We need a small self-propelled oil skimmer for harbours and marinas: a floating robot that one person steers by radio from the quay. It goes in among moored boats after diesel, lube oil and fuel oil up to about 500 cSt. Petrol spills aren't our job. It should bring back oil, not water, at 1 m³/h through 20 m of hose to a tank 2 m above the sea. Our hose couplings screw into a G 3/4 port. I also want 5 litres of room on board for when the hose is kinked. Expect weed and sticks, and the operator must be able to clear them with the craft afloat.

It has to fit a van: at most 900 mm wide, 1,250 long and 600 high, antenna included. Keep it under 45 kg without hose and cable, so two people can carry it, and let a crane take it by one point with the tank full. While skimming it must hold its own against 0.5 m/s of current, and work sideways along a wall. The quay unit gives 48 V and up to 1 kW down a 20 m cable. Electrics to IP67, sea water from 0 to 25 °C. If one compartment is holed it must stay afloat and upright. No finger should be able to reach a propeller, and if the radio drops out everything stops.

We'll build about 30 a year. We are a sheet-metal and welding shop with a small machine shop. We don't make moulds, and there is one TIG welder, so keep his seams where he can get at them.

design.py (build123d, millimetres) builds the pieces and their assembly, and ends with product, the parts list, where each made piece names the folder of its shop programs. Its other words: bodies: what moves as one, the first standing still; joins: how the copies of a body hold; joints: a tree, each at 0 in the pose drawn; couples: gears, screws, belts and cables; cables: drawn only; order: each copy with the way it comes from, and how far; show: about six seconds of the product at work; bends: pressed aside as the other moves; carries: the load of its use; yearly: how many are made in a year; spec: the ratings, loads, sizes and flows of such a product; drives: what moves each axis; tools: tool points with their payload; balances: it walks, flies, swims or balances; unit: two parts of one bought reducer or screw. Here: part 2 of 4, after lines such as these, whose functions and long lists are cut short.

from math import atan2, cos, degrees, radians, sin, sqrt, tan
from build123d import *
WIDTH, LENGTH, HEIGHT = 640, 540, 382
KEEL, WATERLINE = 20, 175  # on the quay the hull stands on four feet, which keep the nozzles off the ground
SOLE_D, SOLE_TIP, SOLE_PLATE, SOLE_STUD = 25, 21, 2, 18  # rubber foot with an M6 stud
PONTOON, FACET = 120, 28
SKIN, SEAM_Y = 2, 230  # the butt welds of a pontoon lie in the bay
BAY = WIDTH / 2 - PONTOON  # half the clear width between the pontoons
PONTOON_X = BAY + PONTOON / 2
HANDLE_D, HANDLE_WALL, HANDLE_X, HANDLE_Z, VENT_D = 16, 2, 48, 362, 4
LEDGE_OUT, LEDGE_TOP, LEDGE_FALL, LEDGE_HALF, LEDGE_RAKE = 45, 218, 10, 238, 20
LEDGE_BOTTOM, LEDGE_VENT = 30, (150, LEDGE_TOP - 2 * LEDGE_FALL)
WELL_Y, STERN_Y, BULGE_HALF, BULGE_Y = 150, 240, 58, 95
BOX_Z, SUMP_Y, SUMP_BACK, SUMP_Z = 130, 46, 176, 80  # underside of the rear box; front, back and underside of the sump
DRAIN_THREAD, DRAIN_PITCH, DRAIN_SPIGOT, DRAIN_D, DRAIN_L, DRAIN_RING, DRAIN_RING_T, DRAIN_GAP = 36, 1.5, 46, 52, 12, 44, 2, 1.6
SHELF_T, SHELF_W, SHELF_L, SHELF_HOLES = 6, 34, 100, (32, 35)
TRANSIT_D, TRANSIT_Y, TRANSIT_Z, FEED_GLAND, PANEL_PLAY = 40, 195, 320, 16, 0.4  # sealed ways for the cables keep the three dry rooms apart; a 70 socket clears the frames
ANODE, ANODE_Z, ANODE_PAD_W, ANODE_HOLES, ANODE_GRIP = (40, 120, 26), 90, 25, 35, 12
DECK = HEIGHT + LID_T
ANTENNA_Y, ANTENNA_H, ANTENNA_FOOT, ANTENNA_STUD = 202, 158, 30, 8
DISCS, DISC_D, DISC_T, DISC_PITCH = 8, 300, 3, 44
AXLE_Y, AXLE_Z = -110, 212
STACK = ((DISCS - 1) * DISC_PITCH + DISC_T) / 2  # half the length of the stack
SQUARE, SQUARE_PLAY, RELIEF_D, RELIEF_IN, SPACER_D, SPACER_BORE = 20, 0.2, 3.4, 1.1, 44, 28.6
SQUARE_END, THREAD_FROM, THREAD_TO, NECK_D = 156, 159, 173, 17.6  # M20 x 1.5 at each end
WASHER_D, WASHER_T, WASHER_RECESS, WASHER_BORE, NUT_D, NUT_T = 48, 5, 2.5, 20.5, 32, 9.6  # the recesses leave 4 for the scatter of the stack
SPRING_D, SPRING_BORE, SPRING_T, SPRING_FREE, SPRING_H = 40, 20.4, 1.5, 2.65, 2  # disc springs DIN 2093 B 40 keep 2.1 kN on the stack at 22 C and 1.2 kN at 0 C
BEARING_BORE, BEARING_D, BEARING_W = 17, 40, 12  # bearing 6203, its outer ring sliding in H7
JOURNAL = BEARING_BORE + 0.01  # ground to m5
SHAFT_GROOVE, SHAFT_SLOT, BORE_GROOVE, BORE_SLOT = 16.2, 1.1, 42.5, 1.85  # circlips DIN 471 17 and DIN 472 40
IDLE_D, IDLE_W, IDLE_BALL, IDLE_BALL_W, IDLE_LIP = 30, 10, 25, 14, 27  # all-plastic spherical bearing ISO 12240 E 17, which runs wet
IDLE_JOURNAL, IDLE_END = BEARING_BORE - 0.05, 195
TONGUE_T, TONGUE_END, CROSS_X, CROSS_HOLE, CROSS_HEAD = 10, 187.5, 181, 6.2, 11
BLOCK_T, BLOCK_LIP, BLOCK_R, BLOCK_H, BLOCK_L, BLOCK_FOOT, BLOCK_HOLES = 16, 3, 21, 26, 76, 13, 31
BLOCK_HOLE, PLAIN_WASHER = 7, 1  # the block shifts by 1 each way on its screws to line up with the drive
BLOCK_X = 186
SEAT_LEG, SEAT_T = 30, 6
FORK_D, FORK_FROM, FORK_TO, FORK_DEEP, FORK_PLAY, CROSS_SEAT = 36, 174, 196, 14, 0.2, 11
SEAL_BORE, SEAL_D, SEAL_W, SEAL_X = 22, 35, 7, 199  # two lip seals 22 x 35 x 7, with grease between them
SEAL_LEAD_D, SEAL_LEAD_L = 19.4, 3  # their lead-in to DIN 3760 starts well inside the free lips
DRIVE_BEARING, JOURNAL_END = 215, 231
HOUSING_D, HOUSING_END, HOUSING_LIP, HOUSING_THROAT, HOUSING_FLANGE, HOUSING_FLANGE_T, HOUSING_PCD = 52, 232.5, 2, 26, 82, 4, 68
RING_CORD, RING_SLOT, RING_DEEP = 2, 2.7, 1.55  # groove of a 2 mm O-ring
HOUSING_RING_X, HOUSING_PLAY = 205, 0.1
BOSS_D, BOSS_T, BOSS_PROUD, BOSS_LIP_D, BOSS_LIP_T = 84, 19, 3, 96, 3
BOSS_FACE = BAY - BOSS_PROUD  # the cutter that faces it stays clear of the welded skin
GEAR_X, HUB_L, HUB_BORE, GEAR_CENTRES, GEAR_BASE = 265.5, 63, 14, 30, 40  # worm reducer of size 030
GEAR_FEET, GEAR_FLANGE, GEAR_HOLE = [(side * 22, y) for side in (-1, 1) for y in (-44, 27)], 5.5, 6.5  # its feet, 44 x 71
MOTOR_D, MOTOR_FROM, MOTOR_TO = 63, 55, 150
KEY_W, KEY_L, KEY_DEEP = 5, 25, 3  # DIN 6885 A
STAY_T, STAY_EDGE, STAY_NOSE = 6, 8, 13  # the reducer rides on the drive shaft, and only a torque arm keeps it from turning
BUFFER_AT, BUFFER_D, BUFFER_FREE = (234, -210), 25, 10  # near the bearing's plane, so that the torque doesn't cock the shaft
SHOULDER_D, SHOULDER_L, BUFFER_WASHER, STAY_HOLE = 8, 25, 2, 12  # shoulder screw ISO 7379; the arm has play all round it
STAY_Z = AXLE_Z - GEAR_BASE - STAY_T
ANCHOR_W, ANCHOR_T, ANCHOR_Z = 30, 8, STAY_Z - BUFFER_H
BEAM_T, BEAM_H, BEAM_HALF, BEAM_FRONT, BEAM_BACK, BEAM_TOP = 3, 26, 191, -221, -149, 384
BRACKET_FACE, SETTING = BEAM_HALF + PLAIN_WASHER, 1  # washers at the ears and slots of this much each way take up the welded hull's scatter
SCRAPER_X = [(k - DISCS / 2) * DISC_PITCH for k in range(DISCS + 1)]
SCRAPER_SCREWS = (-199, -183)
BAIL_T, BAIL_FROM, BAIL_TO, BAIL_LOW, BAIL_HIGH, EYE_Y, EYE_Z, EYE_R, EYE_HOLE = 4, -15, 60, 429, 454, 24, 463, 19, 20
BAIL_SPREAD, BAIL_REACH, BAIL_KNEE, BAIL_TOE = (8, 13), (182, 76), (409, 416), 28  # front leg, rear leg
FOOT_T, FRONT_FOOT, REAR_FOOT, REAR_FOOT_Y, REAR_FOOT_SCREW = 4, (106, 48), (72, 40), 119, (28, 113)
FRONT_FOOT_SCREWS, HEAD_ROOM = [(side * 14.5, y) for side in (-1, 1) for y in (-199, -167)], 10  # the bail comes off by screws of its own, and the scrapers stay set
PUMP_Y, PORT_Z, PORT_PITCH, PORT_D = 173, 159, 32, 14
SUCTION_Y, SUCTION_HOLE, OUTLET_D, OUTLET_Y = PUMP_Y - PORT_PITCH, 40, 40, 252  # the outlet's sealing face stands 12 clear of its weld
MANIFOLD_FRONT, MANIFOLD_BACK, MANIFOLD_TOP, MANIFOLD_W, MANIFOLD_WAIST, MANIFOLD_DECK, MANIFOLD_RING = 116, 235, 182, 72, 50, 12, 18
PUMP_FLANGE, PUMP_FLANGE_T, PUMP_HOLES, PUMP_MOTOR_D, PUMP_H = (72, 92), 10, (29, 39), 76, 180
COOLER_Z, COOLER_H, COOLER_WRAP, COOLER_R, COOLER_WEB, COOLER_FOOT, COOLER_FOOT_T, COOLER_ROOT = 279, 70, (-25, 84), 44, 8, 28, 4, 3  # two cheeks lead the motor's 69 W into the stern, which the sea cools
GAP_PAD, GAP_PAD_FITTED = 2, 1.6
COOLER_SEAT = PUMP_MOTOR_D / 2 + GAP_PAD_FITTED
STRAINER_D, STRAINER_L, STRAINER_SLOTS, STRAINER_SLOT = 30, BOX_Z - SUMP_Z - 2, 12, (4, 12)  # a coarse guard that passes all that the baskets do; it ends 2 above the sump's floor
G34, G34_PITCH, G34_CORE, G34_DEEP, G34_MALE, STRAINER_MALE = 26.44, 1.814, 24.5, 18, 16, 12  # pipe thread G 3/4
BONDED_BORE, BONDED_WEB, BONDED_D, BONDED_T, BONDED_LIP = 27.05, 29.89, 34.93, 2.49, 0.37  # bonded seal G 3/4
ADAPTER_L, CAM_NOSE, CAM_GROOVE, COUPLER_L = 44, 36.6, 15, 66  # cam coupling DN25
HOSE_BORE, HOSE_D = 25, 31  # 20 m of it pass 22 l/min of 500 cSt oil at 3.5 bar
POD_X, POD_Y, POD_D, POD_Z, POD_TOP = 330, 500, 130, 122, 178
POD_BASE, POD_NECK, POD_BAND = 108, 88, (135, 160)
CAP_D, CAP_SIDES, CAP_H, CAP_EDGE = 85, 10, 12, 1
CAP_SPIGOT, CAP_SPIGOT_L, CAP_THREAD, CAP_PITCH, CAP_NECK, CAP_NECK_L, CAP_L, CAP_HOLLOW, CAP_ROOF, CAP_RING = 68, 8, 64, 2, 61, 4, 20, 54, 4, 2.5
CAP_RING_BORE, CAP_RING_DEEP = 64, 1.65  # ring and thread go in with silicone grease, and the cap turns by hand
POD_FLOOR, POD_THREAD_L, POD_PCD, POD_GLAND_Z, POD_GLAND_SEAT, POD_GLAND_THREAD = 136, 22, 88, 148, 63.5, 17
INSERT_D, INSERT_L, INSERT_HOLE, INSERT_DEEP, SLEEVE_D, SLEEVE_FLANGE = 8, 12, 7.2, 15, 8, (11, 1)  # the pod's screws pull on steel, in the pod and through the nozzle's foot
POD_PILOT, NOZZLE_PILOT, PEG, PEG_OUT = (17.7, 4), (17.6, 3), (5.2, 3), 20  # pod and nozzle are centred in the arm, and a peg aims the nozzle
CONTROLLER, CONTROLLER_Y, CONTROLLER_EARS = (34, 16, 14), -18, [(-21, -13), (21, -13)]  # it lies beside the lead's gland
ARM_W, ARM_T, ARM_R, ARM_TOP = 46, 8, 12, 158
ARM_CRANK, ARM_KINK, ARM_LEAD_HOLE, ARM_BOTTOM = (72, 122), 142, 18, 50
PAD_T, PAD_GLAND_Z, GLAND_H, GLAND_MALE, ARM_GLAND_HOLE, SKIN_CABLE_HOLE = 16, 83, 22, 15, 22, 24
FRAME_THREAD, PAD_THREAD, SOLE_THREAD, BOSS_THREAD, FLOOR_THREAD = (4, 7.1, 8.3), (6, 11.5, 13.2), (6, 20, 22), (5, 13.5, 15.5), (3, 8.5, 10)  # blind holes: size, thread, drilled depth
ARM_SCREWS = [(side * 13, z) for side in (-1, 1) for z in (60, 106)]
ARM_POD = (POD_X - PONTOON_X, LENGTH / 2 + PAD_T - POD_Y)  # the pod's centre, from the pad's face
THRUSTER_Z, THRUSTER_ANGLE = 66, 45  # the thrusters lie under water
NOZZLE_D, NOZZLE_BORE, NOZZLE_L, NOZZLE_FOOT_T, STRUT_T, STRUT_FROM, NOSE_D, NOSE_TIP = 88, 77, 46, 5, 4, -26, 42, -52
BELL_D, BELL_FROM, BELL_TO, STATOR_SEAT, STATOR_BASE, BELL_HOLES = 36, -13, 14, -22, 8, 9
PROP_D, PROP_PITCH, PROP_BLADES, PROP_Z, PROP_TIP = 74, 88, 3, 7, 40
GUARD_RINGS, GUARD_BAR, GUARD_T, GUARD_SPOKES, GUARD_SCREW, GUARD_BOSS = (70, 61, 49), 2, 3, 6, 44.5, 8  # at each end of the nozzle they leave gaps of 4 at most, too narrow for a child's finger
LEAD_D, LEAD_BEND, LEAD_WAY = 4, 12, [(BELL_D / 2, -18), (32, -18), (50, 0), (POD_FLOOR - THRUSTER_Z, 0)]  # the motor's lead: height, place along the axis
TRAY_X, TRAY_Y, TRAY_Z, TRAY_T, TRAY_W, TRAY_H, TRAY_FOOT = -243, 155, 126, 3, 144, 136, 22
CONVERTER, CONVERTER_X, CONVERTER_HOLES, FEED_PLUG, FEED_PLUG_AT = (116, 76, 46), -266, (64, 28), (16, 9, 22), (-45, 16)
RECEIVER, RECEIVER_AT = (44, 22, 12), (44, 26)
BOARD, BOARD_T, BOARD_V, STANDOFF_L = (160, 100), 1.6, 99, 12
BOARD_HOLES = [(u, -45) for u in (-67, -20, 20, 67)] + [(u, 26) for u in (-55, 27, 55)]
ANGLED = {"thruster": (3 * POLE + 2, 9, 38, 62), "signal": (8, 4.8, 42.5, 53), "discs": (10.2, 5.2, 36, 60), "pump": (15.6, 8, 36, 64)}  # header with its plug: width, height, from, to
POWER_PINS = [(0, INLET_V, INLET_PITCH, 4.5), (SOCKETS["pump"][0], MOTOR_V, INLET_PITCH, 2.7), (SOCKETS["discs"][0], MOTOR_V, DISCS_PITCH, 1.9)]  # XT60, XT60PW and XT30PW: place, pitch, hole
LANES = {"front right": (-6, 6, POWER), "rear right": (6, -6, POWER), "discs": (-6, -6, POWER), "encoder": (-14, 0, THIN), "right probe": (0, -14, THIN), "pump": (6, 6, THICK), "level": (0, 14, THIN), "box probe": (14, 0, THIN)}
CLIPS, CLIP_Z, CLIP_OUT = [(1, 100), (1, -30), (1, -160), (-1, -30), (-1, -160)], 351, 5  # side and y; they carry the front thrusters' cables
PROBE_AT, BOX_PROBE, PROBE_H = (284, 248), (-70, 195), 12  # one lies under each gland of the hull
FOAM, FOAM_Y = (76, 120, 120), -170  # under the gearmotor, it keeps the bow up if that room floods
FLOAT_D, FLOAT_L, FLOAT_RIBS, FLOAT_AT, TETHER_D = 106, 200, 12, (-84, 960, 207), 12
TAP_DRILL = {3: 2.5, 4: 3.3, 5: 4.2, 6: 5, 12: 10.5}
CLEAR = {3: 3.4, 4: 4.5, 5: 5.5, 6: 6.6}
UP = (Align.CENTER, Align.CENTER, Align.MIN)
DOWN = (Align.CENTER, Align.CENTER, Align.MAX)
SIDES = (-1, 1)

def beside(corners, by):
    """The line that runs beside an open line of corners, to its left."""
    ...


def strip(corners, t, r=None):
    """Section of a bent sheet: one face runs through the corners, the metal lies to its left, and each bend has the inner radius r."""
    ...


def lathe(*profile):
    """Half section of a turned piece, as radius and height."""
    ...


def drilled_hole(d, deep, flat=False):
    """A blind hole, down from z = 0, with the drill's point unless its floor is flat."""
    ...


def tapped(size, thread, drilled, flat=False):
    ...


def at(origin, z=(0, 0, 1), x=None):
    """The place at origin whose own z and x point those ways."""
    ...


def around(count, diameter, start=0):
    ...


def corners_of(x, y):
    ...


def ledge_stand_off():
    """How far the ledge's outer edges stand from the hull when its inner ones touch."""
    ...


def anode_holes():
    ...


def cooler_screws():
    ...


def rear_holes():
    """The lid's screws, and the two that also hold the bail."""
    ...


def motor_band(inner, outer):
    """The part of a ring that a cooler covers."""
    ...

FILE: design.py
def bail_plate(side):
    """Half of the lifting bail: an eye, with a leg bent outward at each end."""
    land, soles = 3, (BEAM_TOP + FOOT_T, DECK + FOOT_T)
    roots = [Vector(0, BAIL_FROM), Vector(0, BAIL_TO)]
    ways = [Vector(side * sin(radians(spread)), end * cos(radians(spread))) for spread, end in zip(BAIL_SPREAD, SIDES)]
    line = [tuple(p)[:2] for p in (roots[0] + ways[0] * BAIL_REACH[0], *roots, roots[1] + ways[1] * BAIL_REACH[1])]
    with BuildPart() as plate:
        with BuildSketch(Plane.YZ) as eye:
            Polygon((BAIL_FROM - land, BAIL_LOW), (BAIL_TO + land, BAIL_LOW), (BAIL_TO + land, BAIL_HIGH), (BAIL_FROM - land, BAIL_HIGH), align=None)
            with Locations((EYE_Y, EYE_Z)):
                Circle(EYE_R)
                Rectangle(2 * EYE_R, EYE_R, align=(Align.CENTER, Align.MAX))
            fillet([v for v in eye.vertices() if abs(v.Y - BAIL_HIGH) < 0.1 and BAIL_FROM < v.X < BAIL_TO], 8)
            with Locations((EYE_Y, EYE_Z)):
                Circle(EYE_HOLE / 2, mode=Mode.SUBTRACT)
        extrude(amount=2 * BAIL_T, both=True)
        for root, way, reach, knee, sole in zip(roots, ways, BAIL_REACH, BAIL_KNEE, soles):
            with BuildSketch(Plane(root, x_dir=way, z_dir=way.cross(Vector(0, 0, 1)))) as leg:
                heel = reach - BAIL_TOE
                Polygon((0, BAIL_LOW), (2 * land, BAIL_LOW), (heel, knee - 13), (heel, sole), (reach, sole), (reach, knee), (2 * land, BAIL_HIGH), (0, BAIL_HIGH), align=None)
                fillet([v for v in leg.vertices() if v.X > heel - 1 and v.Y > sole + 1], 6)
            extrude(amount=2 * BAIL_T, both=True)
        with BuildSketch():
            add(strip(line[::-side], BAIL_T))
        extrude(amount=EYE_Z + 2 * EYE_R, mode=Mode.INTERSECT)
    return plate.part


def make_right_bail_plate():
    return bail_plate(1)


def make_left_bail_plate():
    return bail_plate(-1)


def make_front_foot():
    with BuildPart() as foot:
        with BuildSketch():
            with Locations((0, SCRAPER_SCREWS[1])):
                RectangleRounded(*FRONT_FOOT, 4)
            with Locations(*[(x, y) for x in SCRAPER_X[3:6] for y in SCRAPER_SCREWS]):
                Circle(HEAD_ROOM / 2, mode=Mode.SUBTRACT)
            with Locations(*FRONT_FOOT_SCREWS):
                Circle(CLEAR[4] / 2, mode=Mode.SUBTRACT)
        extrude(amount=FOOT_T)
    return foot.part


def make_rear_foot():
    with BuildPart() as foot:
        with BuildSketch():
            with Locations((0, REAR_FOOT_Y)):
                RectangleRounded(*REAR_FOOT, 4)
            with Locations(*rear_holes()[-2:]):
                SlotCenterToCenter(2 * SETTING, CLEAR[4], rotation=90, mode=Mode.SUBTRACT)
        extrude(amount=FOOT_T)
    return foot.part


# Disc bank and its drive. Their z is the axle, measured from the middle of the bay, and their x points up.

def square_hole():
    side = SQUARE + SQUARE_PLAY
    with BuildSketch() as hole:
        Rectangle(side, side)
        with Locations(*corners_of(side / 2 - RELIEF_IN, side / 2 - RELIEF_IN)):
            Circle(RELIEF_D / 2)  # the cutter runs out past each corner
    return hole.sketch


def make_disc():
    with BuildPart() as disc:
        with BuildSketch():
            Circle(DISC_D / 2)
            add(square_hole(), mode=Mode.SUBTRACT)
        extrude(amount=DISC_T)
    return disc.part


def make_spacer():
    with BuildPart() as spacer:
        with BuildSketch():
            Circle(SPACER_D / 2)
            Circle(SPACER_BORE / 2, mode=Mode.SUBTRACT)
        extrude(amount=DISC_PITCH - DISC_T)
        chamfer(spacer.edges().filter_by(GeomType.CIRCLE).group_by(Axis.Z)[-1], 0.5)
    return spacer.part


def make_clamp_washer():
    """Its recess, at z = 0, covers the end of the square."""
    with BuildPart() as washer:
        Cylinder(WASHER_D / 2, WASHER_T, align=UP)
        Cylinder(SPACER_BORE / 2, WASHER_RECESS, align=UP, mode=Mode.SUBTRACT)
        chamfer(washer.edges().filter_by(GeomType.CIRCLE).group_by(Axis.Z)[0], 0.5)
        Hole(WASHER_BORE / 2)
    return washer.part


def shaft_end(end):
    """Radius and distance from the middle, from the tip of the disc shaft to its square."""
    r = IDLE_JOURNAL / 2
    return [(r - 0.8, end), (r, end - 0.8), (r, THREAD_TO), (SQUARE / 2 - 1, THREAD_TO), (SQUARE / 2, THREAD_TO - 1), (SQUARE / 2, THREAD_FROM), (NECK_D / 2, THREAD_FROM), (NECK_D / 2, SQUARE_END)]


def circlip_groove(start):
    return lathe((SHAFT_GROOVE / 2, start), (BEARING_BORE, start), (BEARING_BORE, start + SHAFT_SLOT), (SHAFT_GROOVE / 2, start + SHAFT_SLOT))


def make_disc_shaft():
    with BuildPart() as shaft:
        Box(SQUARE, SQUARE, 2 * SQUARE_END)
        for side, end in ((-1, IDLE_END), (1, TONGUE_END)):
            revolve(lathe((0, side * end), *[(r, side * z) for r, z in shaft_end(end)], (0, side * SQUARE_END)), Axis.Z)
        with Locations(*[(side * (TONGUE_T + SQUARE) / 2, 0, THREAD_TO) for side in SIDES]):
            Box(SQUARE, SQUARE, SQUARE, align=UP, mode=Mode.SUBTRACT)
        with Locations(at((0, 0, CROSS_X), (1, 0, 0))):
            Hole(CROSS_HOLE / 2)
    return shaft.part


def drive_shaft_line():
    """Radius and place, from the tip in the reducer to the back of the fork."""
    tip, r, j, s = GEAR_X + HUB_L / 2 - 6, (HUB_BORE - 0.04) / 2, JOURNAL / 2, SEAL_BORE / 2
    return [(r - 0.8, tip), (r, tip - 0.8), (r, JOURNAL_END), (j - 0.5, JOURNAL_END), (j, JOURNAL_END - 0.5), (j, DRIVE_BEARING), (SEAL_LEAD_D / 2, DRIVE_BEARING), (s, DRIVE_BEARING - SEAL_LEAD_L), (s, FORK_TO), (FORK_D / 2 - 0.5, FORK_TO), (FORK_D / 2, FORK_TO - 0.5)]


def keyway():
    with BuildSketch(Plane((HUB_BORE / 2 - KEY_DEEP, 0, GEAR_X), x_dir=(0, 0, 1), z_dir=(1, 0, 0))) as slot:
        SlotOverall(KEY_L, KEY_W)
    return slot.sketch


def make_drive_shaft():
    with BuildPart() as shaft:
        revolve(lathe((0, drive_shaft_line()[0][1]), *drive_shaft_line(), (FORK_D / 2, FORK_FROM + 0.5), (FORK_D / 2 - 0.5, FORK_FROM), (0, FORK_FROM)), Axis.Z)
        revolve(circlip_groove(DRIVE_BEARING + BEARING_W), Axis.Z, mode=Mode.SUBTRACT)
        with Locations((0, 0, FORK_FROM)):
            Box(TONGUE_T + FORK_PLAY, FORK_D, FORK_DEEP, align=UP, mode=Mode.SUBTRACT)
        with Locations(at((0, 0, CROSS_X), (1, 0, 0))):
            Hole(6 / 2)  # M6 in the far cheek
            Cylinder(CLEAR[6] / 2, FORK_D, align=UP, mode=Mode.SUBTRACT)
        with Locations(at((CROSS_SEAT, 0, CROSS_X), (1, 0, 0))):
            Cylinder(CROSS_HEAD / 2, FORK_D, align=UP, mode=Mode.SUBTRACT)
        extrude(keyway(), amount=KEY_W, mode=Mode.SUBTRACT)
    return shaft.part


def housing_lines():
    """Outside and bore of the seal housing, each from its inner end toward the bay."""
    r, b = (HOUSING_D - HOUSING_PLAY) / 2, BEARING_D / 2
    outside = [(r - 0.7, HOUSING_END), (r, HOUSING_END - 1.5), (r, BOSS_FACE), (HOUSING_FLANGE / 2, BOSS_FACE)]
    bore = [(b + 0.6, HOUSING_END), (b, HOUSING_END - 1), (b, DRIVE_BEARING), (SEAL_D / 2 + 0.4, DRIVE_BEARING), (SEAL_D / 2, DRIVE_BEARING - 1.2), (SEAL_D / 2, SEAL_X), (HOUSING_THROAT / 2, SEAL_X)]
    return outside, bore


def bore_groove(start):
    return lathe((0, start), (BORE_GROOVE / 2, start), (BORE_GROOVE / 2, start + BORE_SLOT), (0, start + BORE_SLOT))


def ring_groove(bore, start, deep=RING_DEEP):
    """Groove for an O-ring that seals in that bore."""
    return lathe((bore / 2 - deep, start), (bore / 2, start), (bore / 2, start + RING_SLOT), (bore / 2 - deep, start + RING_SLOT))


def make_seal_housing():
    outside, bore = housing_lines()
    face, lip, r = BOSS_FACE - HOUSING_FLANGE_T, SEAL_X - HOUSING_LIP, HOUSING_FLANGE / 2
    with BuildPart() as housing:
        revolve(lathe(*outside, (r, face + 0.5), (r - 0.5, face), (FORK_D / 2 + 1, face), (FORK_D / 2 + 1, lip), (HOUSING_THROAT / 2, lip), *bore[::-1]), Axis.Z)
        revolve(bore_groove(DRIVE_BEARING + BEARING_W), Axis.Z, mode=Mode.SUBTRACT)
        revolve(ring_groove(HOUSING_D, HOUSING_RING_X), Axis.Z, mode=Mode.SUBTRACT)
        with Locations(*[(x, y, BOSS_FACE) for x, y in around(4, HOUSING_PCD, 45)]):
            Hole(CLEAR[5] / 2, HOUSING_FLANGE_T)
    return housing.part


def make_seal_boss():
    """Its face, on z = 0, stands proud of the bay's wall, and its thin lip is welded to the skin. It is faced and bored after welding."""
    r, b, lip = BOSS_D / 2, HOUSING_D / 2, -BOSS_PROUD - SKIN
    with BuildPart() as boss:
        revolve(lathe((b + 0.6, 0), (r, 0), (r, lip), (BOSS_LIP_D / 2, lip), (BOSS_LIP_D / 2, lip - BOSS_LIP_T), (r, lip - BOSS_LIP_T), (r, -BOSS_T), (b, -BOSS_T), (b, -1.5)), Axis.Z)
        with Locations(*around(4, HOUSING_PCD, 45)):
            add(tapped(*BOSS_THREAD), mode=Mode.SUBTRACT)
    return boss.part


def block_plan(root=3.5):
    with BuildSketch() as plan:
        with Locations((0, -BLOCK_H)):
            Rectangle(BLOCK_L, BLOCK_FOOT, align=(Align.CENTER, Align.MIN))
            Rectangle(2 * BLOCK_R, BLOCK_H, align=(Align.CENTER, Align.MIN))
        with BuildLine():
            crown = CenterArc((0, 0), BLOCK_R, 0, 180)
            Line(crown @ 1, crown @ 0)
        make_face()
        if root:
            fillet([v for v in plan.vertices() if abs(abs(v.X) - BLOCK_R) < 0.1 and v.Y < -1], root)
    return plan.sketch


def make_pillow_block():
    """Its lip lies on z = 0, and its foot toward -y."""
    with BuildPart() as block:
        extrude(block_plan(), amount=BLOCK_T)
        with Locations((0, 0, BLOCK_T)):
            CounterBoreHole(IDLE_LIP / 2, IDLE_D / 2, BLOCK_T - BLOCK_LIP)
        chamfer(block.faces().sort_by(Axis.Z)[-1].inner_wires()[0].edges(), 0.6)
        with Locations(*[at((side * BLOCK_HOLES, 0, BLOCK_T / 2), (0, 1, 0)) for side in SIDES]):
            Hole(BLOCK_HOLE / 2)
    return block.part


def make_bearing_seat():
    """A length of angle; its heel lies along y, one leg up z and one along x."""
    with BuildPart() as seat:
        with BuildSketch(Plane.XZ):
            Polygon((0, 0), (SEAT_LEG, 0), (SEAT_LEG, SEAT_T), (SEAT_T, SEAT_T), (SEAT_T, SEAT_LEG), (0, SEAT_LEG), align=None)
        extrude(amount=BLOCK_L / 2, both=True)
        with Locations(*[(BAY - BLOCK_X, side * BLOCK_HOLES) for side in SIDES]):
            Hole(5 / 2)  # M5
    return seat.part


def make_torque_arm():
    """Screwed under the reducer's feet; its origin is under the reducer's middle."""
    (left, front), (right, back) = min(GEAR_FEET), max(GEAR_FEET)
    x, y, e, n = BUFFER_AT[0] - GEAR_X, BUFFER_AT[1] - AXLE_Y, STAY_EDGE, STAY_NOSE
    with BuildPart() as arm:
        with BuildSketch() as plan:
            Polygon((right + e, back + e), (left - e, back + e), (x - n, y + n), (x - n, y - n), (x + n, y - n), (right + e, front - e), align=None)
            fillet(plan.vertices(), STAY_EDGE)
            with Locations(*GEAR_FEET):
                Circle(CLEAR[6] / 2, mode=Mode.SUBTRACT)
            with Locations((x, y)):
                Circle(STAY_HOLE / 2, mode=Mode.SUBTRACT)
        extrude(amount=STAY_T)
    return arm.part


# Arms, pods and thrusters

def peg_holes(side):
    """From the pod's centre; the arm serves two opposite corners, and one hole takes the nozzle's peg at each."""
    return around(2, 2 * PEG_OUT, 90 - side * THRUSTER_ANGLE)


def pod_arm(side):
    """The foot bears on y = 0, and the arm reaches toward -y and out to that side."""
    centre, half = Vector(side * ARM_POD[0], ARM_POD[1]), ARM_W / 2
    with BuildPart() as arm:
        with BuildSketch(Plane.YZ):
            add(strip([(0, ARM_BOTTOM), (0, ARM_TOP), (-ARM_CRANK[0], ARM_TOP), (-ARM_CRANK[1], POD_Z), (centre.Y - POD_BASE, POD_Z)], ARM_T, ARM_R))
        extrude(amount=ARM_POD[0] + POD_BASE, both=True)
        with BuildSketch():
            add(strip(beside([(0, ARM_T), (0, -ARM_KINK), (centre.X, centre.Y)], -half), ARM_W, ARM_T))
            with Locations(centre):
                Circle(POD_BASE / 2)
        extrude(amount=HEIGHT, mode=Mode.INTERSECT)
        with Locations(Pos(centre.X, centre.Y, POD_Z)):
            Hole(ARM_LEAD_HOLE / 2, ARM_T)
            with Locations(*around(4, POD_PCD), *peg_holes(side)):
                Hole(CLEAR[5] / 2, ARM_T)
        with Locations(Plane.XZ):
            with Locations(*ARM_SCREWS):
                Hole(CLEAR[6] / 2, ARM_T)
            with Locations((0, PAD_GLAND_Z)):
                Hole(ARM_GLAND_HOLE / 2, ARM_T)
    return arm.part


def make_right_arm():
    return pod_arm(1)


def make_left_arm():
    return pod_arm(-1)


def pod_lines():
    """Outside and bore of a pod, each from the top down."""
    pilot, tip = POD_PILOT[0] / 2, POD_Z - POD_PILOT[1]
    outside = [(POD_NECK / 2, POD_TOP), (POD_D / 2, POD_BAND[1]), (POD_D / 2, POD_BAND[0]), (POD_BASE / 2, POD_Z), (pilot, POD_Z), (pilot, tip + 0.8), (pilot - 0.8, tip)]
    r, seat = CAP_SPIGOT / 2, POD_TOP - CAP_SPIGOT_L - 0.5
    core = (CAP_THREAD - CAP_PITCH) / 2
    return outside, [(r + 0.6, POD_TOP), (r, POD_TOP - 1.5), (r, seat), (core, seat), (core, POD_FLOOR)]


def make_pod():
    """A float with a dry room for the speed controller; its gland faces +y."""
    outside, bore = pod_lines()
    with BuildPart() as pod:
        revolve(lathe(*outside, (0, POD_Z - POD_PILOT[1]), (0, POD_FLOOR), *bore[::-1]), Axis.Z)
        with Locations((0, 0, POD_TOP)):
            Hole(CAP_THREAD / 2, POD_THREAD_L)
            Hole(12 / 2)  # M12 x 1.5, for the gland of the motor's lead
        with Locations(*[at((x, y, POD_Z), (0, 0, -1)) for x, y in around(4, POD_PCD)]):
            add(drilled_hole(INSERT_HOLE, INSERT_DEEP), mode=Mode.SUBTRACT)
        with Locations(*[(x, y, POD_FLOOR) for x, y in CONTROLLER_EARS]):
            add(tapped(*FLOOR_THREAD), mode=Mode.SUBTRACT)
        with Locations(at((0, POD_GLAND_SEAT, POD_GLAND_Z), (0, 1, 0))):
            Cylinder(ARM_GLAND_HOLE / 2, POD_D, align=UP, mode=Mode.SUBTRACT)
            Cylinder(12 / 2, POD_GLAND_THREAD, align=DOWN, mode=Mode.SUBTRACT)  # M12 x 1.5
            Cylinder(TAP_DRILL[12] / 2, POD_GLAND_SEAT, align=DOWN, mode=Mode.SUBTRACT)
    return pod.part


def cap_line():
    """The cap's thread, neck and spigot, from its lower end up to the head."""
    t, s, neck = CAP_THREAD / 2, (CAP_SPIGOT - 0.1) / 2, -CAP_SPIGOT_L - CAP_NECK_L
    return [(t - 1.3, -CAP_L), (t, 1.3 - CAP_L), (t, neck), (CAP_NECK / 2, neck), (CAP_NECK / 2, -CAP_SPIGOT_L), (s - 0.5, -CAP_SPIGOT_L), (s, 0.5 - CAP_SPIGOT_L), (s, 0)]


def make_pod_cap():
    r, roof = CAP_D / 2, CAP_H - CAP_ROOF
    with BuildPart() as cap:
        with BuildSketch():
            RegularPolygon(r, CAP_SIDES)
        extrude(amount=CAP_H)
        chamfer(cap.faces().sort_by(Axis.Z)[-1].edges(), CAP_EDGE)
        revolve(lathe((0, -CAP_L), *cap_line(), (0, 0)), Axis.Z)
        revolve(ring_groove(CAP_SPIGOT, -CAP_RING - RING_SLOT, CAP_RING_DEEP), Axis.Z, mode=Mode.SUBTRACT)
        with Locations((0, 0, roof)):
            Cylinder(CAP_HOLLOW / 2, CAP_L + roof, align=DOWN, mode=Mode.SUBTRACT)
    return cap.part


def make_nozzle():
    """The water runs along +z; the foot is toward +y."""
    inner, outer, half, nose = NOZZLE_BORE / 2, NOZZLE_D / 2, NOZZLE_L / 2, NOSE_D / 2
    top, rim, pitch = POD_Z - ARM_T - THRUSTER_Z, STATOR_SEAT + STATOR_BASE, POD_PCD / sqrt(2)
    with BuildPart() as nozzle:
        with BuildSketch(Plane.XZ) as foil:
            Polygon((inner + 2.5, -half), (outer, -half), (outer, 0), (inner + 2.5, half), (inner, half), (inner, 8 - half), align=None)
            fillet(foil.vertices(), 1)
        revolve(axis=Axis.Z)
        with BuildSketch():  # the saddle between ring and foot
            with Locations((0, top - 1)):
                Rectangle(inner, 14, align=(Align.CENTER, Align.MAX))
            Circle(inner + 2, mode=Mode.SUBTRACT)
        extrude(amount=half - 5, both=True)
        with BuildSketch(Plane.XZ.offset(-top)):
            RectangleRounded(pitch + 16, pitch + 16, 8)
            with GridLocations(pitch, pitch, 2, 2):
                Circle(SLEEVE_D / 2, mode=Mode.SUBTRACT)
        extrude(amount=NOZZLE_FOOT_T)
        for (d, high), z in ((NOZZLE_PILOT, 0), (PEG, PEG_OUT)):
            with Locations(at((0, top, z), (0, 1, 0))):
                Cylinder(d / 2, high, align=UP)
        chamfer(nozzle.edges().group_by(Axis.Y)[-1], 0.6)
        with Locations(*[(side * GUARD_SCREW, 0, half) for side in SIDES]):
            Cylinder(GUARD_BOSS / 2, half, align=DOWN)
            Hole(2.3 / 2, 9)  # for a tapping screw 2.9
        with BuildSketch(Plane.XZ):  # the inlet's guard rings
            with Locations(*[(d / 2, rim - 4) for d in GUARD_RINGS]):
                SlotOverall(6, GUARD_BAR, rotation=90)
        revolve(axis=Axis.Z)
        with BuildSketch(Plane.XZ):
            with BuildLine():
                Polyline((0, NOSE_TIP), (0, rim), (nose, rim), (nose, STATOR_SEAT))
                EllipticalCenterArc((0, STATOR_SEAT), nose, STATOR_SEAT - NOSE_TIP, start_angle=270, arc_size=90)
            make_face()
        revolve(axis=Axis.Z)
        for turn in (0, 180, 270):
            with BuildSketch(Plane.YZ.rotated((0, 0, turn))):
                with Locations((0, rim - 4)):
                    SlotOverall(8, STRUT_T, rotation=90)
            extrude(amount=inner + 3)
        with BuildSketch(Plane.XZ):  # the upper strut is thick enough for the motor's lead
            with Locations((0, STRUT_FROM / 2 - 7)):
                SlotOverall(12, 9, rotation=90)
        extrude(amount=-inner - 3)
        with BuildSketch(Plane.XZ.offset(-nose - 4)):
            with Locations((0, STRUT_FROM / 2 - 1)):
                SlotOverall(20, 9.4, rotation=90)
        extrude(amount=nose + 1 - inner)
        with Locations((0, 0, STATOR_SEAT)):
            Cylinder(BELL_D / 2 + 0.2, STATOR_BASE, align=UP, mode=Mode.SUBTRACT)
        with Locations(*[at((side * BELL_HOLES, 0, STATOR_SEAT - 5), (0, 0, -1)) for side in SIDES]):
            Cylinder(6.5 / 2, -NOSE_TIP, align=UP, mode=Mode.SUBTRACT)
            Cylinder(CLEAR[3] / 2, 5, align=DOWN, mode=Mode.SUBTRACT)
        with BuildLine(Plane.YZ) as way:
            FilletPolyline((BELL_D / 2 - 2, LEAD_WAY[0][1]), *LEAD_WAY[1:], radius=LEAD_BEND)
        with BuildSketch(Plane(way.line @ 0, z_dir=way.line % 0)):
            Circle(LEAD_D / 2 + 0.6)
        sweep(path=way.line, mode=Mode.SUBTRACT)
        with Locations((0, BELL_D / 2 - 2, LEAD_WAY[0][1])):  # open toward the outlet, so that the lead slides in with the stator
            Box(LEAD_D + 1, LEAD_WAY[1][0] - BELL_D / 2 + 3, half, align=(Align.CENTER, Align.MIN, Align.MIN), mode=Mode.SUBTRACT)
    return nozzle.part


def make_propeller_guard():
    """Lies on the nozzle's outlet."""
    inner, ring = NOZZLE_BORE / 2, GUARD_RINGS[-1] / 2
    with BuildPart() as guard:
        with BuildSketch():
            for outside, inside in ((inner + 2.5, inner), *[((d + GUARD_BAR) / 2, (d - GUARD_BAR) / 2) for d in GUARD_RINGS]):  # from the largest inward
                Circle(outside)
                Circle(inside, mode=Mode.SUBTRACT)
            with PolarLocations((inner + ring + 1) / 2, GUARD_SPOKES):
                Rectangle(inner - ring + 1, GUARD_BAR)
            with Locations(*[(side * GUARD_SCREW, 0) for side in SIDES]):
                Circle(GUARD_BOSS / 2 + 1)
                Circle(CLEAR[3] / 2, mode=Mode.SUBTRACT)
        extrude(amount=GUARD_T)
    return guard.part


def make_propeller():
    hub = NOSE_D / 2
    with BuildPart() as blade:
        for r, chord, thick in ((14, 22, 4), (22, 27, 3.4), (30, 32, 2.6), (PROP_D / 2 + 1, 33, 2)):
            with BuildSketch(Plane((r, 0, PROP_Z), x_dir=(0, 1, 0), z_dir=(1, 0, 0))):
                SlotOverall(chord, thick, rotation=-degrees(atan2(PROP_PITCH, radians(360) * r)))
        loft()
        Cylinder(PROP_D / 2, 4 * NOZZLE_L, mode=Mode.INTERSECT)
    with BuildPart() as propeller:
        with BuildSketch(Plane.XZ):
            with BuildLine():
                Polyline((0, PROP_TIP), (0, BELL_FROM + 2), (hub, BELL_FROM + 2), (hub, BELL_TO + 4))
                EllipticalCenterArc((0, BELL_TO + 4), hub, PROP_TIP - BELL_TO - 4, start_angle=0, arc_size=90)
            make_face()
        revolve(axis=Axis.Z)
        with PolarLocations(0, PROP_BLADES, 30):
            add(blade.part)
        with Locations((0, 0, BELL_TO)):
            Cylinder(BELL_D / 2 + 0.3, NOZZLE_L, align=DOWN, mode=Mode.SUBTRACT)
        with Locations(*[(side * BELL_HOLES, 0, BELL_TO + 3) for side in SIDES]):
            Cylinder(6.5 / 2, PROP_TIP, align=UP, mode=Mode.SUBTRACT)
            Cylinder(CLEAR[3] / 2, 3, align=DOWN, mode=Mode.SUBTRACT)
    return propeller.part


# Electrics

def board_holes():
    return [(u, BOARD_V + v) for u, v in BOARD_HOLES]


def make_tray():
    """Its back lies on z = 0, y is up, and the foot points toward -z."""
    foot_hole = TRAY_X + PONTOON_X - SHELF_HOLES[0]
    with BuildPart() as tray:
        with BuildSketch(Plane.YZ):
            add(strip([(TRAY_H, TRAY_T), (0, TRAY_T), (0, -TRAY_FOOT)], TRAY_T))
        extrude(amount=TRAY_W / 2, both=True)
        fillet(tray.edges().filter_by(Axis.Z).group_by(Axis.Y)[-1], 4)
        with BuildSketch():
            with Locations(*board_holes()):
                Circle(4.2 / 2)  # clinch standoffs M3
        extrude(amount=TRAY_T, mode=Mode.SUBTRACT)
        with Locations(*[at((side * SHELF_HOLES[1], 0, foot_hole), (0, -1, 0)) for side in SIDES]):
            Hole(CLEAR[5] / 2, TRAY_T)
    return tray.part


def make_main_board():
    with BuildPart() as board:
        with BuildSketch():
            RectangleRounded(*BOARD, 3)
            with Locations(*BOARD_HOLES):
                Circle(3.2 / 2, mode=Mode.SUBTRACT)
            for u, v, pitch, d in POWER_PINS:
                with Locations(*[(u + side * pitch / 2, v) for side in SIDES]):
                    Circle(d / 2, mode=Mode.SUBTRACT)
        extrude(amount=BOARD_T)
    return board.part


def make_foam_block():
    with BuildPart() as block:
        Box(*FOAM, align=UP)
    return block.part


def make_gearmotor():
    """Worm reducer with its upright motor; the hollow output shaft lies along x."""
    wide, worm = HUB_L - 7, (0, -GEAR_CENTRES)
    with BuildPart() as case:
        with BuildSketch(Plane.YZ):
            with Locations((-8.5, 0)):
                RectangleRounded(97, 2 * GEAR_BASE, 8)
        extrude(amount=wide / 2, both=True)
        with Locations(worm):
            Cylinder(21, MOTOR_FROM, align=UP)
            with Locations((0, 0, MOTOR_FROM - 7)):
                Box(MOTOR_D, MOTOR_D, 7, align=UP)
            with Locations((0, 0, MOTOR_FROM)):
                Cylinder(MOTOR_D / 2, MOTOR_TO - MOTOR_FROM, align=UP)
        fillet(case.faces().sort_by(Axis.Z)[-1].edges(), 4)
        with Locations(at((0, 0, 0), (1, 0, 0))):
            Cylinder(25.5, 17, mode=Mode.SUBTRACT)
            Cylinder(12.55, HUB_L, mode=Mode.SUBTRACT)
        with Locations(worm):
            with Locations((0, 0, -26)):
                Cylinder(4.05, MOTOR_TO + 20, align=UP, mode=Mode.SUBTRACT)
            Cylinder(8, 36, mode=Mode.SUBTRACT)
            with Locations((0, 0, MOTOR_FROM + 9)):
                Cylinder(20.5, 70, align=UP, mode=Mode.SUBTRACT)
        with Locations(*[(x, y, -GEAR_BASE) for x, y in GEAR_FEET]):
            Cylinder(GEAR_HOLE / 2, GEAR_FLANGE, align=UP, mode=Mode.SUBTRACT)
        with Locations(*[(side * wide / 2, 0, GEAR_FLANGE - GEAR_BASE) for side in SIDES]):
            Box(32, 3 * GEAR_BASE, 14, align=UP, mode=Mode.SUBTRACT)  # the sides are set back over the feet
    return case.part


def make_worm_wheel():
    with BuildPart() as wheel:
        Cylinder(12.5, HUB_L)
        Cylinder(22.8, 16)
        Hole(HUB_BORE / 2)
        Box(HUB_BORE / 2 + 2.3, KEY_W, HUB_L, align=(Align.MIN, Align.CENTER, Align.CENTER), mode=Mode.SUBTRACT)
    return wheel.part


def make_armature():
    """Worm, armature and commutator on one shaft."""
    with BuildPart() as armature:
        with Locations((0, 0, -25.5)):
            Cylinder(4, MOTOR_TO + 19, align=UP)
        Cylinder(7, 35)
        with Locations((0, 0, MOTOR_FROM + 10)):
            Cylinder(20, 52, align=UP)
            Cylinder(10, 66, align=UP)
    return armature.part


def make_pump():
    """Diaphragm pump under its motor, with both ports in its flange."""
    r, passage = PUMP_MOTOR_D / 2, PUMP_FLANGE_T + 10
    with BuildPart() as pump:
        with BuildSketch():
            RectangleRounded(*PUMP_FLANGE, 7)
            with Locations(*corners_of(*PUMP_HOLES)):
                Circle(CLEAR[5] / 2, mode=Mode.SUBTRACT)
        extrude(amount=PUMP_FLANGE_T)
        with BuildSketch():
            SlotCenterToCenter(2 * PORT_PITCH, PORT_D + 10, rotation=90)
        extrude(amount=passage + PORT_D)
        revolve(lathe((0, 1), (35, 1), (35, 56), (r, 60), (r, PUMP_H - 5), (r - 5, PUMP_H), (0, PUMP_H)), Axis.Z)
        with Locations(*[(0, side * PORT_PITCH) for side in SIDES]):
            Cylinder(PORT_D / 2, passage, align=UP, mode=Mode.SUBTRACT)
        with BuildSketch(Plane.XY.offset(passage - PORT_D / 2)):
            SlotCenterToCenter(2 * PORT_PITCH, PORT_D + 2, rotation=90)
        extrude(amount=PORT_D, mode=Mode.SUBTRACT)
        revolve(lathe((0, 38), (27, 38), (27, 54), (6.05, 54), (6.05, 74), (25.5, 74), (25.5, 164), (6.05, 164), (6.05, PUMP_H - 6), (0, PUMP_H - 6)), Axis.Z, mode=Mode.SUBTRACT)
        with Locations(at((0, 0, 41), (1, 0, 0))):
            Cylinder(1.5, r, align=UP, mode=Mode.SUBTRACT)  # vents the room behind the diaphragms
    return pump.part


def make_pump_rotor():
    """Swash plate, armature and commutator on one shaft."""
    with BuildPart() as rotor:
        with Locations(Pos(0, 0, 46) * Rot(5, 0, 0)):
            Cylinder(25, 8)
        with Locations((0, 0, 46)):
            Cylinder(6, PUMP_H - 53, align=UP)
        with Locations((0, 0, 75)):
            Cylinder(25, 68, align=UP)
            Cylinder(13, 86, align=UP)
    return rotor.part


def make_cooler_pad():
    """Drawn free, on its cooler."""
    with BuildPart() as pad:
        extrude(motor_band(COOLER_SEAT - GAP_PAD, COOLER_SEAT), amount=COOLER_H / 2, both=True)
    return pad.part


def hexagon(across, height):
    with BuildPart() as prism:
        with BuildSketch():
            RegularPolygon(across / 2, 6, major_radius=False)
        extrude(amount=height)
        r = across / sqrt(3)
        revolve(lathe((0, 0), (across / 2, 0), (r + 0.1, 0.06 * across), (r + 0.1, height - 0.06 * across), (across / 2, height), (0, height)), Axis.Z, mode=Mode.INTERSECT)
    return prism.part


def make_strainer():
    """Its shoulder lies on z = 0; the slots are at its far end, and a key reaches it through the drain."""
    r, (wide, high) = STRAINER_D / 2, STRAINER_SLOT
    with BuildPart() as strainer:
        revolve(lathe((10, -STRAINER_MALE), (G34 / 2, -STRAINER_MALE), (G34 / 2, 0), (r, 0), (r, STRAINER_L), (0, STRAINER_L), (0, STRAINER_L - 7), (7, STRAINER_L - 7), (7, STRAINER_L - 2), (r - 3, STRAINER_L - 2), (r - 3, 3), (10, 1)), Axis.Z)
        with Locations((0, 0, STRAINER_L - 1)):
            with PolarLocations(r - 1, STRAINER_SLOTS):
                Box(6, wide, high, align=DOWN, mode=Mode.SUBTRACT)
        with BuildSketch(Plane.XY.offset(STRAINER_L)):
            RegularPolygon(8 / 2, 6, major_radius=False)
        extrude(amount=-5, mode=Mode.SUBTRACT)
    return strainer.part


def make_drain_plug():
    with BuildPart() as plug:
        add(hexagon(24, 13))
        Cylinder(DRAIN_RING / 2, 4, align=UP)
        Cylinder(DRAIN_THREAD / 2, DRAIN_L + SKIN, align=DOWN)
        chamfer(plug.edges().group_by(Axis.Z)[0], 1)
    return plug.part


def make_anode():
    with BuildPart() as anode:
        add(small_case(ANODE, 8))
        fillet(anode.faces().sort_by(Axis.Z)[-1].edges(), 5)
        with Locations(*[(x, y, ANODE[2]) for x, y in anode_holes()]):
            CounterBoreHole(CLEAR[6] / 2, 12 / 2, ANODE[2] - ANODE_GRIP)
    return anode.part


def make_cam_adapter():
    with BuildPart() as adapter:
        add(hexagon(41, 10))
        Cylinder(G34 / 2, G34_MALE, align=DOWN)
        Cylinder(CAM_NOSE / 2, ADAPTER_L, align=UP)
        with Locations((0, 0, ADAPTER_L - CAM_GROOVE)):
            Torus(CAM_NOSE / 2 + 2, 5, mode=Mode.SUBTRACT)
        with Locations((0, 0, ADAPTER_L)):
            CounterBoreHole(19 / 2, 24 / 2, ADAPTER_L - 4)
    return adapter.part


def make_cam_coupler():
    """Its seat lies on z = 0; the two cams lie in the adapter's groove."""
    seat, ferrule, bore, pivot = CAM_NOSE / 2 + 0.1, HOSE_D / 2 + 2, HOSE_BORE / 2 - 2, -CAM_GROOVE - 6
    with BuildPart() as coupler:
        revolve(lathe((seat, -28), (24, -28), (24, 8), (ferrule, 14), (ferrule, COUPLER_L), (bore, COUPLER_L), (bore, 0), (seat, 0)), Axis.Z)
        for side in SIDES:
            with BuildSketch(Plane.XZ):
                Polygon((side * 22, pivot), (side * 31, pivot), (side * 31, 32), (side * 27, 32), (side * 27, -8), (side * 22, -8), align=None)
                with Locations((side * (CAM_NOSE / 2 + 2), -CAM_GROOVE)):
                    Circle(4.6)
            extrude(amount=4, both=True)
    return coupler.part


def make_stator():
    with BuildPart() as stator:
        with Locations((0, 0, STATOR_SEAT)):
            Cylinder(BELL_D / 2, STATOR_BASE, align=UP)
            Cylinder(5.5, BELL_TO - 5.2 - STATOR_SEAT, align=UP)
        with BuildSketch(Plane.XY.offset(BELL_FROM + 3)):
            with PolarLocations(9.5, 9):
                RectangleRounded(9, 5.5, 2)
            Circle(7.5)
        extrude(amount=17)
        with Locations(at((0, 0, STATOR_SEAT), (0, 0, -1))):
            CounterBoreHole(2.53, 4.5, 4)
            with Locations(*[(0, side * BELL_HOLES) for side in SIDES], *[(side * BELL_HOLES, 0) for side in SIDES]):
                Hole(3 / 2, 6.5)
    return stator.part


def make_bell():
    """Magnet bell with its shaft and thrust collar."""
    r, seat = BELL_D / 2, STATOR_SEAT
    with BuildPart() as bell:
        revolve(lathe((0, seat + 1), (4, seat + 1), (4, seat + 3.9), (2.5, seat + 3.9), (2.5, BELL_TO - 5), (r - 3.3, BELL_TO - 5), (r - 3.3, BELL_FROM), (r, BELL_FROM), (r, BELL_TO), (0, BELL_TO)), Axis.Z)
        with Locations(*[(side * BELL_HOLES, 0, BELL_TO) for side in SIDES]):
            Hole(3 / 2, 5)
    return bell.part


def make_speed_controller():
    """Its origin is the middle of the pod's floor."""
    with BuildPart() as controller:
        with Locations((0, CONTROLLER_Y)):
            add(small_case(CONTROLLER, 1.5))
        with BuildSketch():
            SlotCenterPoint((0, CONTROLLER_EARS[0][1]), CONTROLLER_EARS[0], 7)
        extrude(amount=3)
        with Locations(*CONTROLLER_EARS):
            Hole(CLEAR[3] / 2)
    return controller.part


def make_converter():
    """It is cooled through its base."""
    with BuildPart() as converter:
        Box(*CONVERTER, align=UP)
        with BuildSketch():
            RectangleRounded(2 * CONVERTER_HOLES[0] + 12, CONVERTER[1], 4)
            with Locations(*corners_of(*CONVERTER_HOLES)):
                Circle(CLEAR[4] / 2, mode=Mode.SUBTRACT)
        extrude(amount=3)
    return converter.part


def small_case(size, corner=2):
    with BuildPart() as case:
        with BuildSketch():
            RectangleRounded(*size[:2], corner)
        extrude(amount=size[2])
    return case.part


def make_receiver():
    return small_case(RECEIVER)


def make_leak_probe():
    """Its prism looks down at the floor, and sees oil as well as water."""
    with BuildPart() as probe:
        add(small_case((18, 28, PROBE_H)))
        with Locations((0, -14, PROBE_H)):
            Box(12, 20, 4, align=DOWN)
        with Locations((0, -19, 1)):
            Cone(0.5, 4, PROBE_H - 5, align=UP)
    return probe.part


def angled_plug(kind):
    """A keyed header with its plug, whose wires leave toward +y, past the board's edge."""
    wide, high, start, end = ANGLED[kind]
    with BuildPart() as plug:
        with BuildSketch(Plane.XZ.offset(-end)) as section:
            Rectangle(wide, high, align=(Align.CENTER, Align.MIN))
            chamfer(section.vertices().group_by(Axis.X)[0].sort_by(Axis.Y)[-1], high / 4)
        extrude(amount=end - start)
    return plug.part


def make_power_inlet():
    with BuildPart() as inlet:
        with BuildSketch() as plan:
            Rectangle(15.6, 8)
            chamfer(plan.vertices().group_by(Axis.X)[0], 2.5)  # keyed by its shape
        extrude(amount=24)
    return inlet.part


def make_radio_plug():
    return small_case((12.4, 5.8, 10), 0.5)


def make_level_switch():
    """Its sealing collar lies on z = 0, with the prism toward +z."""
    with BuildPart() as switch:
        add(hexagon(18, 5))
        Cylinder(12 / 2, 16, align=DOWN)
        revolve(lathe((0, 5), (5, 5), (5, 12), (0, 17)), Axis.Z)
    return switch.part


def make_tether_socket():
    with BuildPart() as socket:
        revolve(lathe((0, -16), (12, -16), (12, 0), (17, 0), (17, 4), (13, 4), (13, 18), (9, 18), (9, 6), (0, 6)), Axis.Z)
    return socket.part


def make_tether_plug():
    with BuildPart() as plug:
        revolve(lathe((0, 6.2), (8.8, 6.2), (8.8, 18), (13, 18), (13, 7), (17, 7), (17, 26), (13, 28), (13, 48), (9, 62), (0, 62)), Axis.Z)
    return plug.part


def make_breather():
    with BuildPart() as breather:
        add(hexagon(16, 6))
        Cylinder(12 / 2, 11, align=DOWN)
        with Locations((0, 0, 4)):
            Cylinder(3.5, 15, align=DOWN, mode=Mode.SUBTRACT)
    return breather.part


def make_antenna():
    r = ANTENNA_FOOT / 2
    with BuildPart() as antenna:
        revolve(lathe((0, -10), (ANTENNA_STUD / 2, -10), (ANTENNA_STUD / 2, 0), (r, 0), (r, 3), (r - 5, 8), (7.5, 14), (7, 22), (4.5, 26), (3.5, 44), (2.2, 60), (2, ANTENNA_H - 14), (3, ANTENNA_H - 12), (3, ANTENNA_H - 1), (2, ANTENNA_H), (0, ANTENNA_H)), Axis.Z)
    return antenna.part


def make_line_float():
    """Ribbed foam float; its bore is a little under the tether's diameter, and grips it."""
    with BuildPart() as body:
        with BuildSketch(Plane.XZ):
            Ellipse(FLOAT_D / 2 - 1.5, FLOAT_L / 2 - 1.5)
            split(bisect_by=Plane.YZ)
        revolve(axis=Axis.Z)
        for k in range(FLOAT_RIBS // 2):
            with BuildSketch(Plane.XZ.rotated((0, 0, 15 + 360 * k / FLOAT_RIBS))):
                Ellipse(FLOAT_D / 2, FLOAT_L / 2)
                Rectangle(FLOAT_D, 0.9 * FLOAT_L, mode=Mode.INTERSECT)
            extrude(amount=2.5, both=True)
        Hole(TETHER_D / 2 - 0.5)
    return body.part


# Standard parts

def socket_screw(d, length, button=False):
    """Cap screw ISO 4762, or button head screw ISO 7380."""
    r, tip = d / 2, 0.12 * d
    head, high = (0.95 * d, 0.55 * d) if button else ({3: 2.75, 4: 3.5, 5: 4.25, 6: 5}[d], d)
    with BuildPart() as screw:
        with BuildSketch(Plane.XZ):
            with BuildLine():
                Polyline((0.39 * d, high), (0, high), (0, -length), (r - tip, -length), (r, tip - length), (r, 0), (head, 0), (head, 0.15 * high))
                if button:
                    RadiusArc((head, 0.15 * high), (0.39 * d, high), -1.1 * d)
                else:
                    Polyline((head, 0.15 * high), (head, 0.9 * d), (head - 0.1 * d, d), (0.39 * d, d))
            make_face()
        revolve(axis=Axis.Z)
        with BuildSketch(Plane.XY.offset(high)):
            RegularPolygon((0.31 if button else 0.4) * d, 6, major_radius=False)
        extrude(amount=-0.55 * high, mode=Mode.SUBTRACT)
    return screw.part


def hex_nut(d, across, height, collar=0):
    with BuildPart() as nut:
        add(hexagon(across, height))
        if collar:
            Cylinder(0.47 * across, height + collar, align=UP)
        Hole(d / 2)
    return nut.part


def plain_ring(bore, outside, height, start=0):
    with BuildPart() as ring:
        revolve(lathe((bore / 2, start), (outside / 2, start), (outside / 2, start + height), (bore / 2, start + height)), Axis.Z)
    return ring.part


def make_shaft_nut():
    with BuildPart() as nut:
        Cylinder(NUT_D / 2, NUT_T - 3, align=UP)
        Cylinder(NUT_D / 2 - 2.5, NUT_T, align=UP)
        with PolarLocations(NUT_D / 2, 4):
            Box(4, 4, NUT_T, align=UP, mode=Mode.SUBTRACT)
        Hole(SQUARE / 2)
    return nut.part


def make_bonded_lip():
    r, w, t = BONDED_BORE / 2, BONDED_WEB / 2 - 0.01, BONDED_T
    half = [(r, 0.3 * t), (r + (w - r) / 4, -BONDED_LIP), ((r + w) / 2, -BONDED_LIP), (w, 0)]
    with BuildPart() as lip:
        revolve(lathe(*half, *[(x, t - z) for x, z in half[::-1]]), Axis.Z)
    return lip.part


def make_cable_clip():
    """Its adhesive face lies on z = 0, and the cable runs along x."""
    with BuildPart() as clip:
        Box(16, 16, 1.2, align=UP)
        with BuildSketch(Plane.YZ):
            with Locations((0, CLIP_OUT)):
                Circle(4.2)
                Circle(3, mode=Mode.SUBTRACT)
                Rectangle(4.4, CLIP_OUT, align=(Align.CENTER, Align.MIN), mode=Mode.SUBTRACT)
        extrude(amount=4, both=True)
    return clip.part


def make_clinch_nut():
    with BuildPart() as nut:
        revolve(lathe((2, -0.9), (2.7, -0.9), (2.7, 0), (3.95, 0), (3.95, 2), (2, 2)), Axis.Z)
    return nut.part


def o_ring(bore):
    with BuildPart() as ring:
        Torus((bore + RING_CORD) / 2, RING_CORD / 2)
    return ring.part


def make_disc_spring():
    """Drawn as fitted: its outer edge bears on z = 0, and its inner one on the nut."""
    inner, outer, cone = SPRING_BORE / 2, SPRING_D / 2, SPRING_H - SPRING_T
    with BuildPart() as spring:
        revolve(lathe((inner, cone), (outer, 0), (outer, SPRING_T), (inner, SPRING_H)), Axis.Z)
    return spring.part


def make_idle_ring():
    with BuildPart() as ring:
        Cylinder((IDLE_D + 0.06) / 2, IDLE_W)  # moulded oversize for an H7 seat
        Sphere(IDLE_BALL / 2 + 0.03, mode=Mode.SUBTRACT)
    return ring.part


def make_idle_ball():
    with BuildPart() as ball:
        Sphere(IDLE_BALL / 2)
        Cylinder(IDLE_BALL, IDLE_BALL_W, mode=Mode.INTERSECT)
        Hole(BEARING_BORE / 2)
    return ball.part


def make_shoulder_screw():
    r, tip = SHOULDER_D / 2, -SHOULDER_L - 11
    with BuildPart() as screw:
        revolve(lathe((0, tip), (2.3, tip), (3, tip + 0.7), (3, -SHOULDER_L), (r, -SHOULDER_L), (r, 0), (6.5, 0), (6.5, 5), (6, 5.5), (0, 5.5)), Axis.Z)
        with BuildSketch(Plane.XY.offset(5.5)):
            RegularPolygon(4 / 2, 6, major_radius=False)
        extrude(amount=-3.3, mode=Mode.SUBTRACT)
    return screw.part


def make_pod_sleeve():
    """Its flange lies under z = 0."""
    bore, r, flange = 5.3 / 2, SLEEVE_D / 2, SLEEVE_FLANGE[0] / 2
    with BuildPart() as sleeve:
        revolve(lathe((bore, -SLEEVE_FLANGE[1]), (flange, -SLEEVE_FLANGE[1]), (flange, 0), (r, 0), (r, NOZZLE_FOOT_T - 0.4), (r - 0.4, NOZZLE_FOOT_T), (bore, NOZZLE_FOOT_T)), Axis.Z)
    return sleeve.part


def make_tapping_screw():
    """Pan head 2.9 x 9.5."""
    with BuildPart() as screw:
        revolve(lathe((0, -9.5), (0.3, -9.5), (1.45, -7.2), (1.45, 0), (2.75, 0), (2.75, 1.4), (1.8, 2.4), (0, 2.4)), Axis.Z)
        with Locations((0, 0, 2.4)):
            with PolarLocations(0, 2, angular_range=180):
                Box(3, 0.7, 1.5, align=DOWN, mode=Mode.SUBTRACT)
    return screw.part


def make_foot_stud():
    """Its plate lies under z = 0."""
    with BuildPart() as stud:
        Cylinder(6 / 2, SOLE_STUD, align=UP)
        chamfer(stud.edges().group_by(Axis.Z)[-1], 0.6)
        Cylinder(SOLE_D / 2 - 1, SOLE_PLATE, align=DOWN)
    return stud.part


def make_rubber_foot():
    with BuildPart() as foot:
        Cone(SOLE_TIP / 2, SOLE_D / 2, KEEL, align=DOWN)
        fillet(foot.edges().group_by(Axis.Z)[0], 1.5)
        Cylinder(SOLE_D / 2 - 1, SOLE_PLATE, align=DOWN, mode=Mode.SUBTRACT)
    return foot.part


def make_vent_plug():
    """Its head lies on z = 0; the shank is drawn free, and its barb stands behind the skin."""
    r = VENT_D / 2 + 0.45
    with BuildPart() as plug:
        revolve(lathe((0, -SKIN - 4), (r - 0.8, -SKIN - 4), (r + 0.3, -SKIN - 0.5), (r + 0.3, -SKIN), (r, -SKIN), (r, 0), (r + 3, 0), (r + 3, 2.5), (0, 2.5)), Axis.Z)
    return plug.part


def make_lip_seal():
    """The air side lies on z = 0."""
    r, h, w = SEAL_BORE / 2, (SEAL_D - SEAL_BORE) / 2, SEAL_W
    case = [(0.93, 0), (1, 0.1), (1, 0.9), (0.93, 1), (0.76, 1), (0.72, 0.95), (0.72, 0.28)]
    lip = [(0.3, 0.28), (0.25, 0.42), (0.3, 0.56), (0.3, 0.76), (0.36, 0.8), (0.36, 0.88), (0.3, 0.95), (0.23, 0.95), (0, 0.72), (0.205, 0.28), (0.22, 0)]
    with BuildPart() as seal:
        revolve(lathe(*[(r + a * h, b * w) for a, b in case], *[(r + a * w, b * w) for a, b in lip]), Axis.Z)
    return seal.part


def make_shaft_circlip():
    inner = SHAFT_GROOVE / 2
    with BuildPart() as ring:
        with BuildSketch():
            with Locations((0, 0.45)):
                Circle(inner + 1.85)
            with Locations((0, -inner - 1.2)):
                RectangleRounded(10, 4.6, 1)
            Circle(inner, mode=Mode.SUBTRACT)
            Rectangle(3.3, 2 * inner, align=(Align.CENTER, Align.MAX), mode=Mode.SUBTRACT)
            with Locations(*[(side * 3.35, -inner - 1.6) for side in SIDES]):
                Circle(0.85, mode=Mode.SUBTRACT)
        extrude(amount=1)
    return ring.part


def make_bore_circlip():
    outer = BORE_GROOVE / 2
    with BuildPart() as ring:
        with BuildSketch():
            Circle(outer)
            with Locations((0, -0.8)):
                Circle(outer - 3.1, mode=Mode.SUBTRACT)
            with Locations((0, 3.5 - outer)):
                RectangleRounded(17, 5.8, 1)
            Circle(outer, mode=Mode.INTERSECT)
            Rectangle(7, 2 * outer, align=(Align.CENTER, Align.MAX), mode=Mode.SUBTRACT)
            with Locations(*[(side * 6, 4.4 - outer) for side in SIDES]):
                Circle(1.25, mode=Mode.SUBTRACT)
        extrude(amount=1.75)
    return ring.part


def make_key():
    with BuildPart() as key:
        with BuildSketch():
            SlotOverall(KEY_L, KEY_W)
        extrude(amount=KEY_W)
        chamfer(key.faces().sort_by(Axis.Z)[0].edges() + key.faces().sort_by(Axis.Z)[-1].edges(), 0.3)
    return key.part


def cable_gland(size, male, across, high, bore):
    """It bears on z = 0."""
    r, dome = size / 2, 0.56 * across
    with BuildPart() as gland:
        revolve(lathe((0, -male), (r, -male), (r, 5.5), (dome, 5.5), (dome, high - 6), (dome - 0.4, high - 5), (r, high), (0, high)), Axis.Z)
        add(hexagon(across, 3.5))
        Hole(bore / 2)
    return gland.part


def cable_transit(names):
    """A gland that splits to take cables with their plugs on, and seals round each; it bears on z = 0."""
    with BuildPart() as transit:
        add(hexagon(46, 6), rotation=(0, 0, 30))
        Cylinder(22, 18, align=UP)
        Cylinder(TRANSIT_D / 2, 14, align=DOWN)
        for aft, up, d in map(LANES.get, names):
            with Locations((aft, up)):
                Hole(d / 2)
    return transit.part


# Where the copies stand

RIGHT, LEFT = Pos(PONTOON_X, 0, 0), Pos(-PONTOON_X, 0, 0) * Rot(0, 0, 180)
PONTOONS = (RIGHT, LEFT)
LEDGE = Pos(PONTOON / 2 + ledge_stand_off(), 0, 0)
LEDGE_ENDS = [p * LEDGE * Pos(0, end * LEDGE_HALF, (LEDGE_TOP + LEDGE_BOTTOM) / 2) * Rot(0, 0, -end * LEDGE_RAKE) * Pos(0, -end * SKIN / 2) * Rot(90, 0, 0) for p in PONTOONS for end in SIDES]
CORNERS = [(1, -1), (1, 1), (-1, -1), (-1, 1)]  # right front, right rear, left front, left rear
ARMS = [Pos(x * PONTOON_X, y * (LENGTH / 2 + PAD_T)) * Rot(0, 0, 90 + 90 * y) for x, y in CORNERS]
PADS = [arm * Plane.XZ.location for arm in ARMS]
PODS = [Pos(x * POD_X, y * POD_Y) * Rot(0, 0, 90 + 90 * y) for x, y in CORNERS]
THRUSTERS = [at((x * POD_X, y * POD_Y, THRUSTER_Z), (-x * y * sin(radians(THRUSTER_ANGLE)), cos(radians(THRUSTER_ANGLE)), 0), (-cos(radians(THRUSTER_ANGLE)), -x * y * sin(radians(THRUSTER_ANGLE)), 0)) for x, y in CORNERS]
AXLE = at((0, AXLE_Y, AXLE_Z), (1, 0, 0), (0, 0, 1))
FLIP = Rot(180, 0, 0)
BLOCK = at((BLOCK_T / 2 - BLOCK_X, AXLE_Y, AXLE_Z), (-1, 0, 0), (0, -1, 0))
IDLE_BEARING, BEARING = BLOCK * Pos(0, 0, BLOCK_LIP + IDLE_W / 2), AXLE * Pos(0, 0, DRIVE_BEARING)
STACK_ENDS = [p * Pos(0, 0, STACK) for p in (AXLE * FLIP, AXLE)]
GEAR, STAY, BUFFER = Pos(GEAR_X, AXLE_Y, AXLE_Z), Pos(GEAR_X, AXLE_Y, STAY_Z), Pos(*BUFFER_AT, ANCHOR_Z)
SHELF = Pos(-PONTOON_X, TRAY_Y, TRAY_Z)
PUMP = Pos(0, PUMP_Y, MANIFOLD_TOP)
COOLERS = [Pos(0, PUMP_Y, COOLER_Z) * Rot(0, turn, 0) for turn in (0, 180)]
COOLER_SCREWS = [at((x, STERN_Y, z), (0, 1, 0)) for x, z in cooler_screws()]
OUTLET = at((0, OUTLET_Y, PORT_Z), (0, 1, 0), (1, 0, 0))
ADAPTER = OUTLET * Pos(0, 0, BONDED_T)
COUPLER = ADAPTER * Pos(0, 0, ADAPTER_L)
DRAIN = Pos(0, SUCTION_Y, SUMP_Z - DRAIN_L) * FLIP
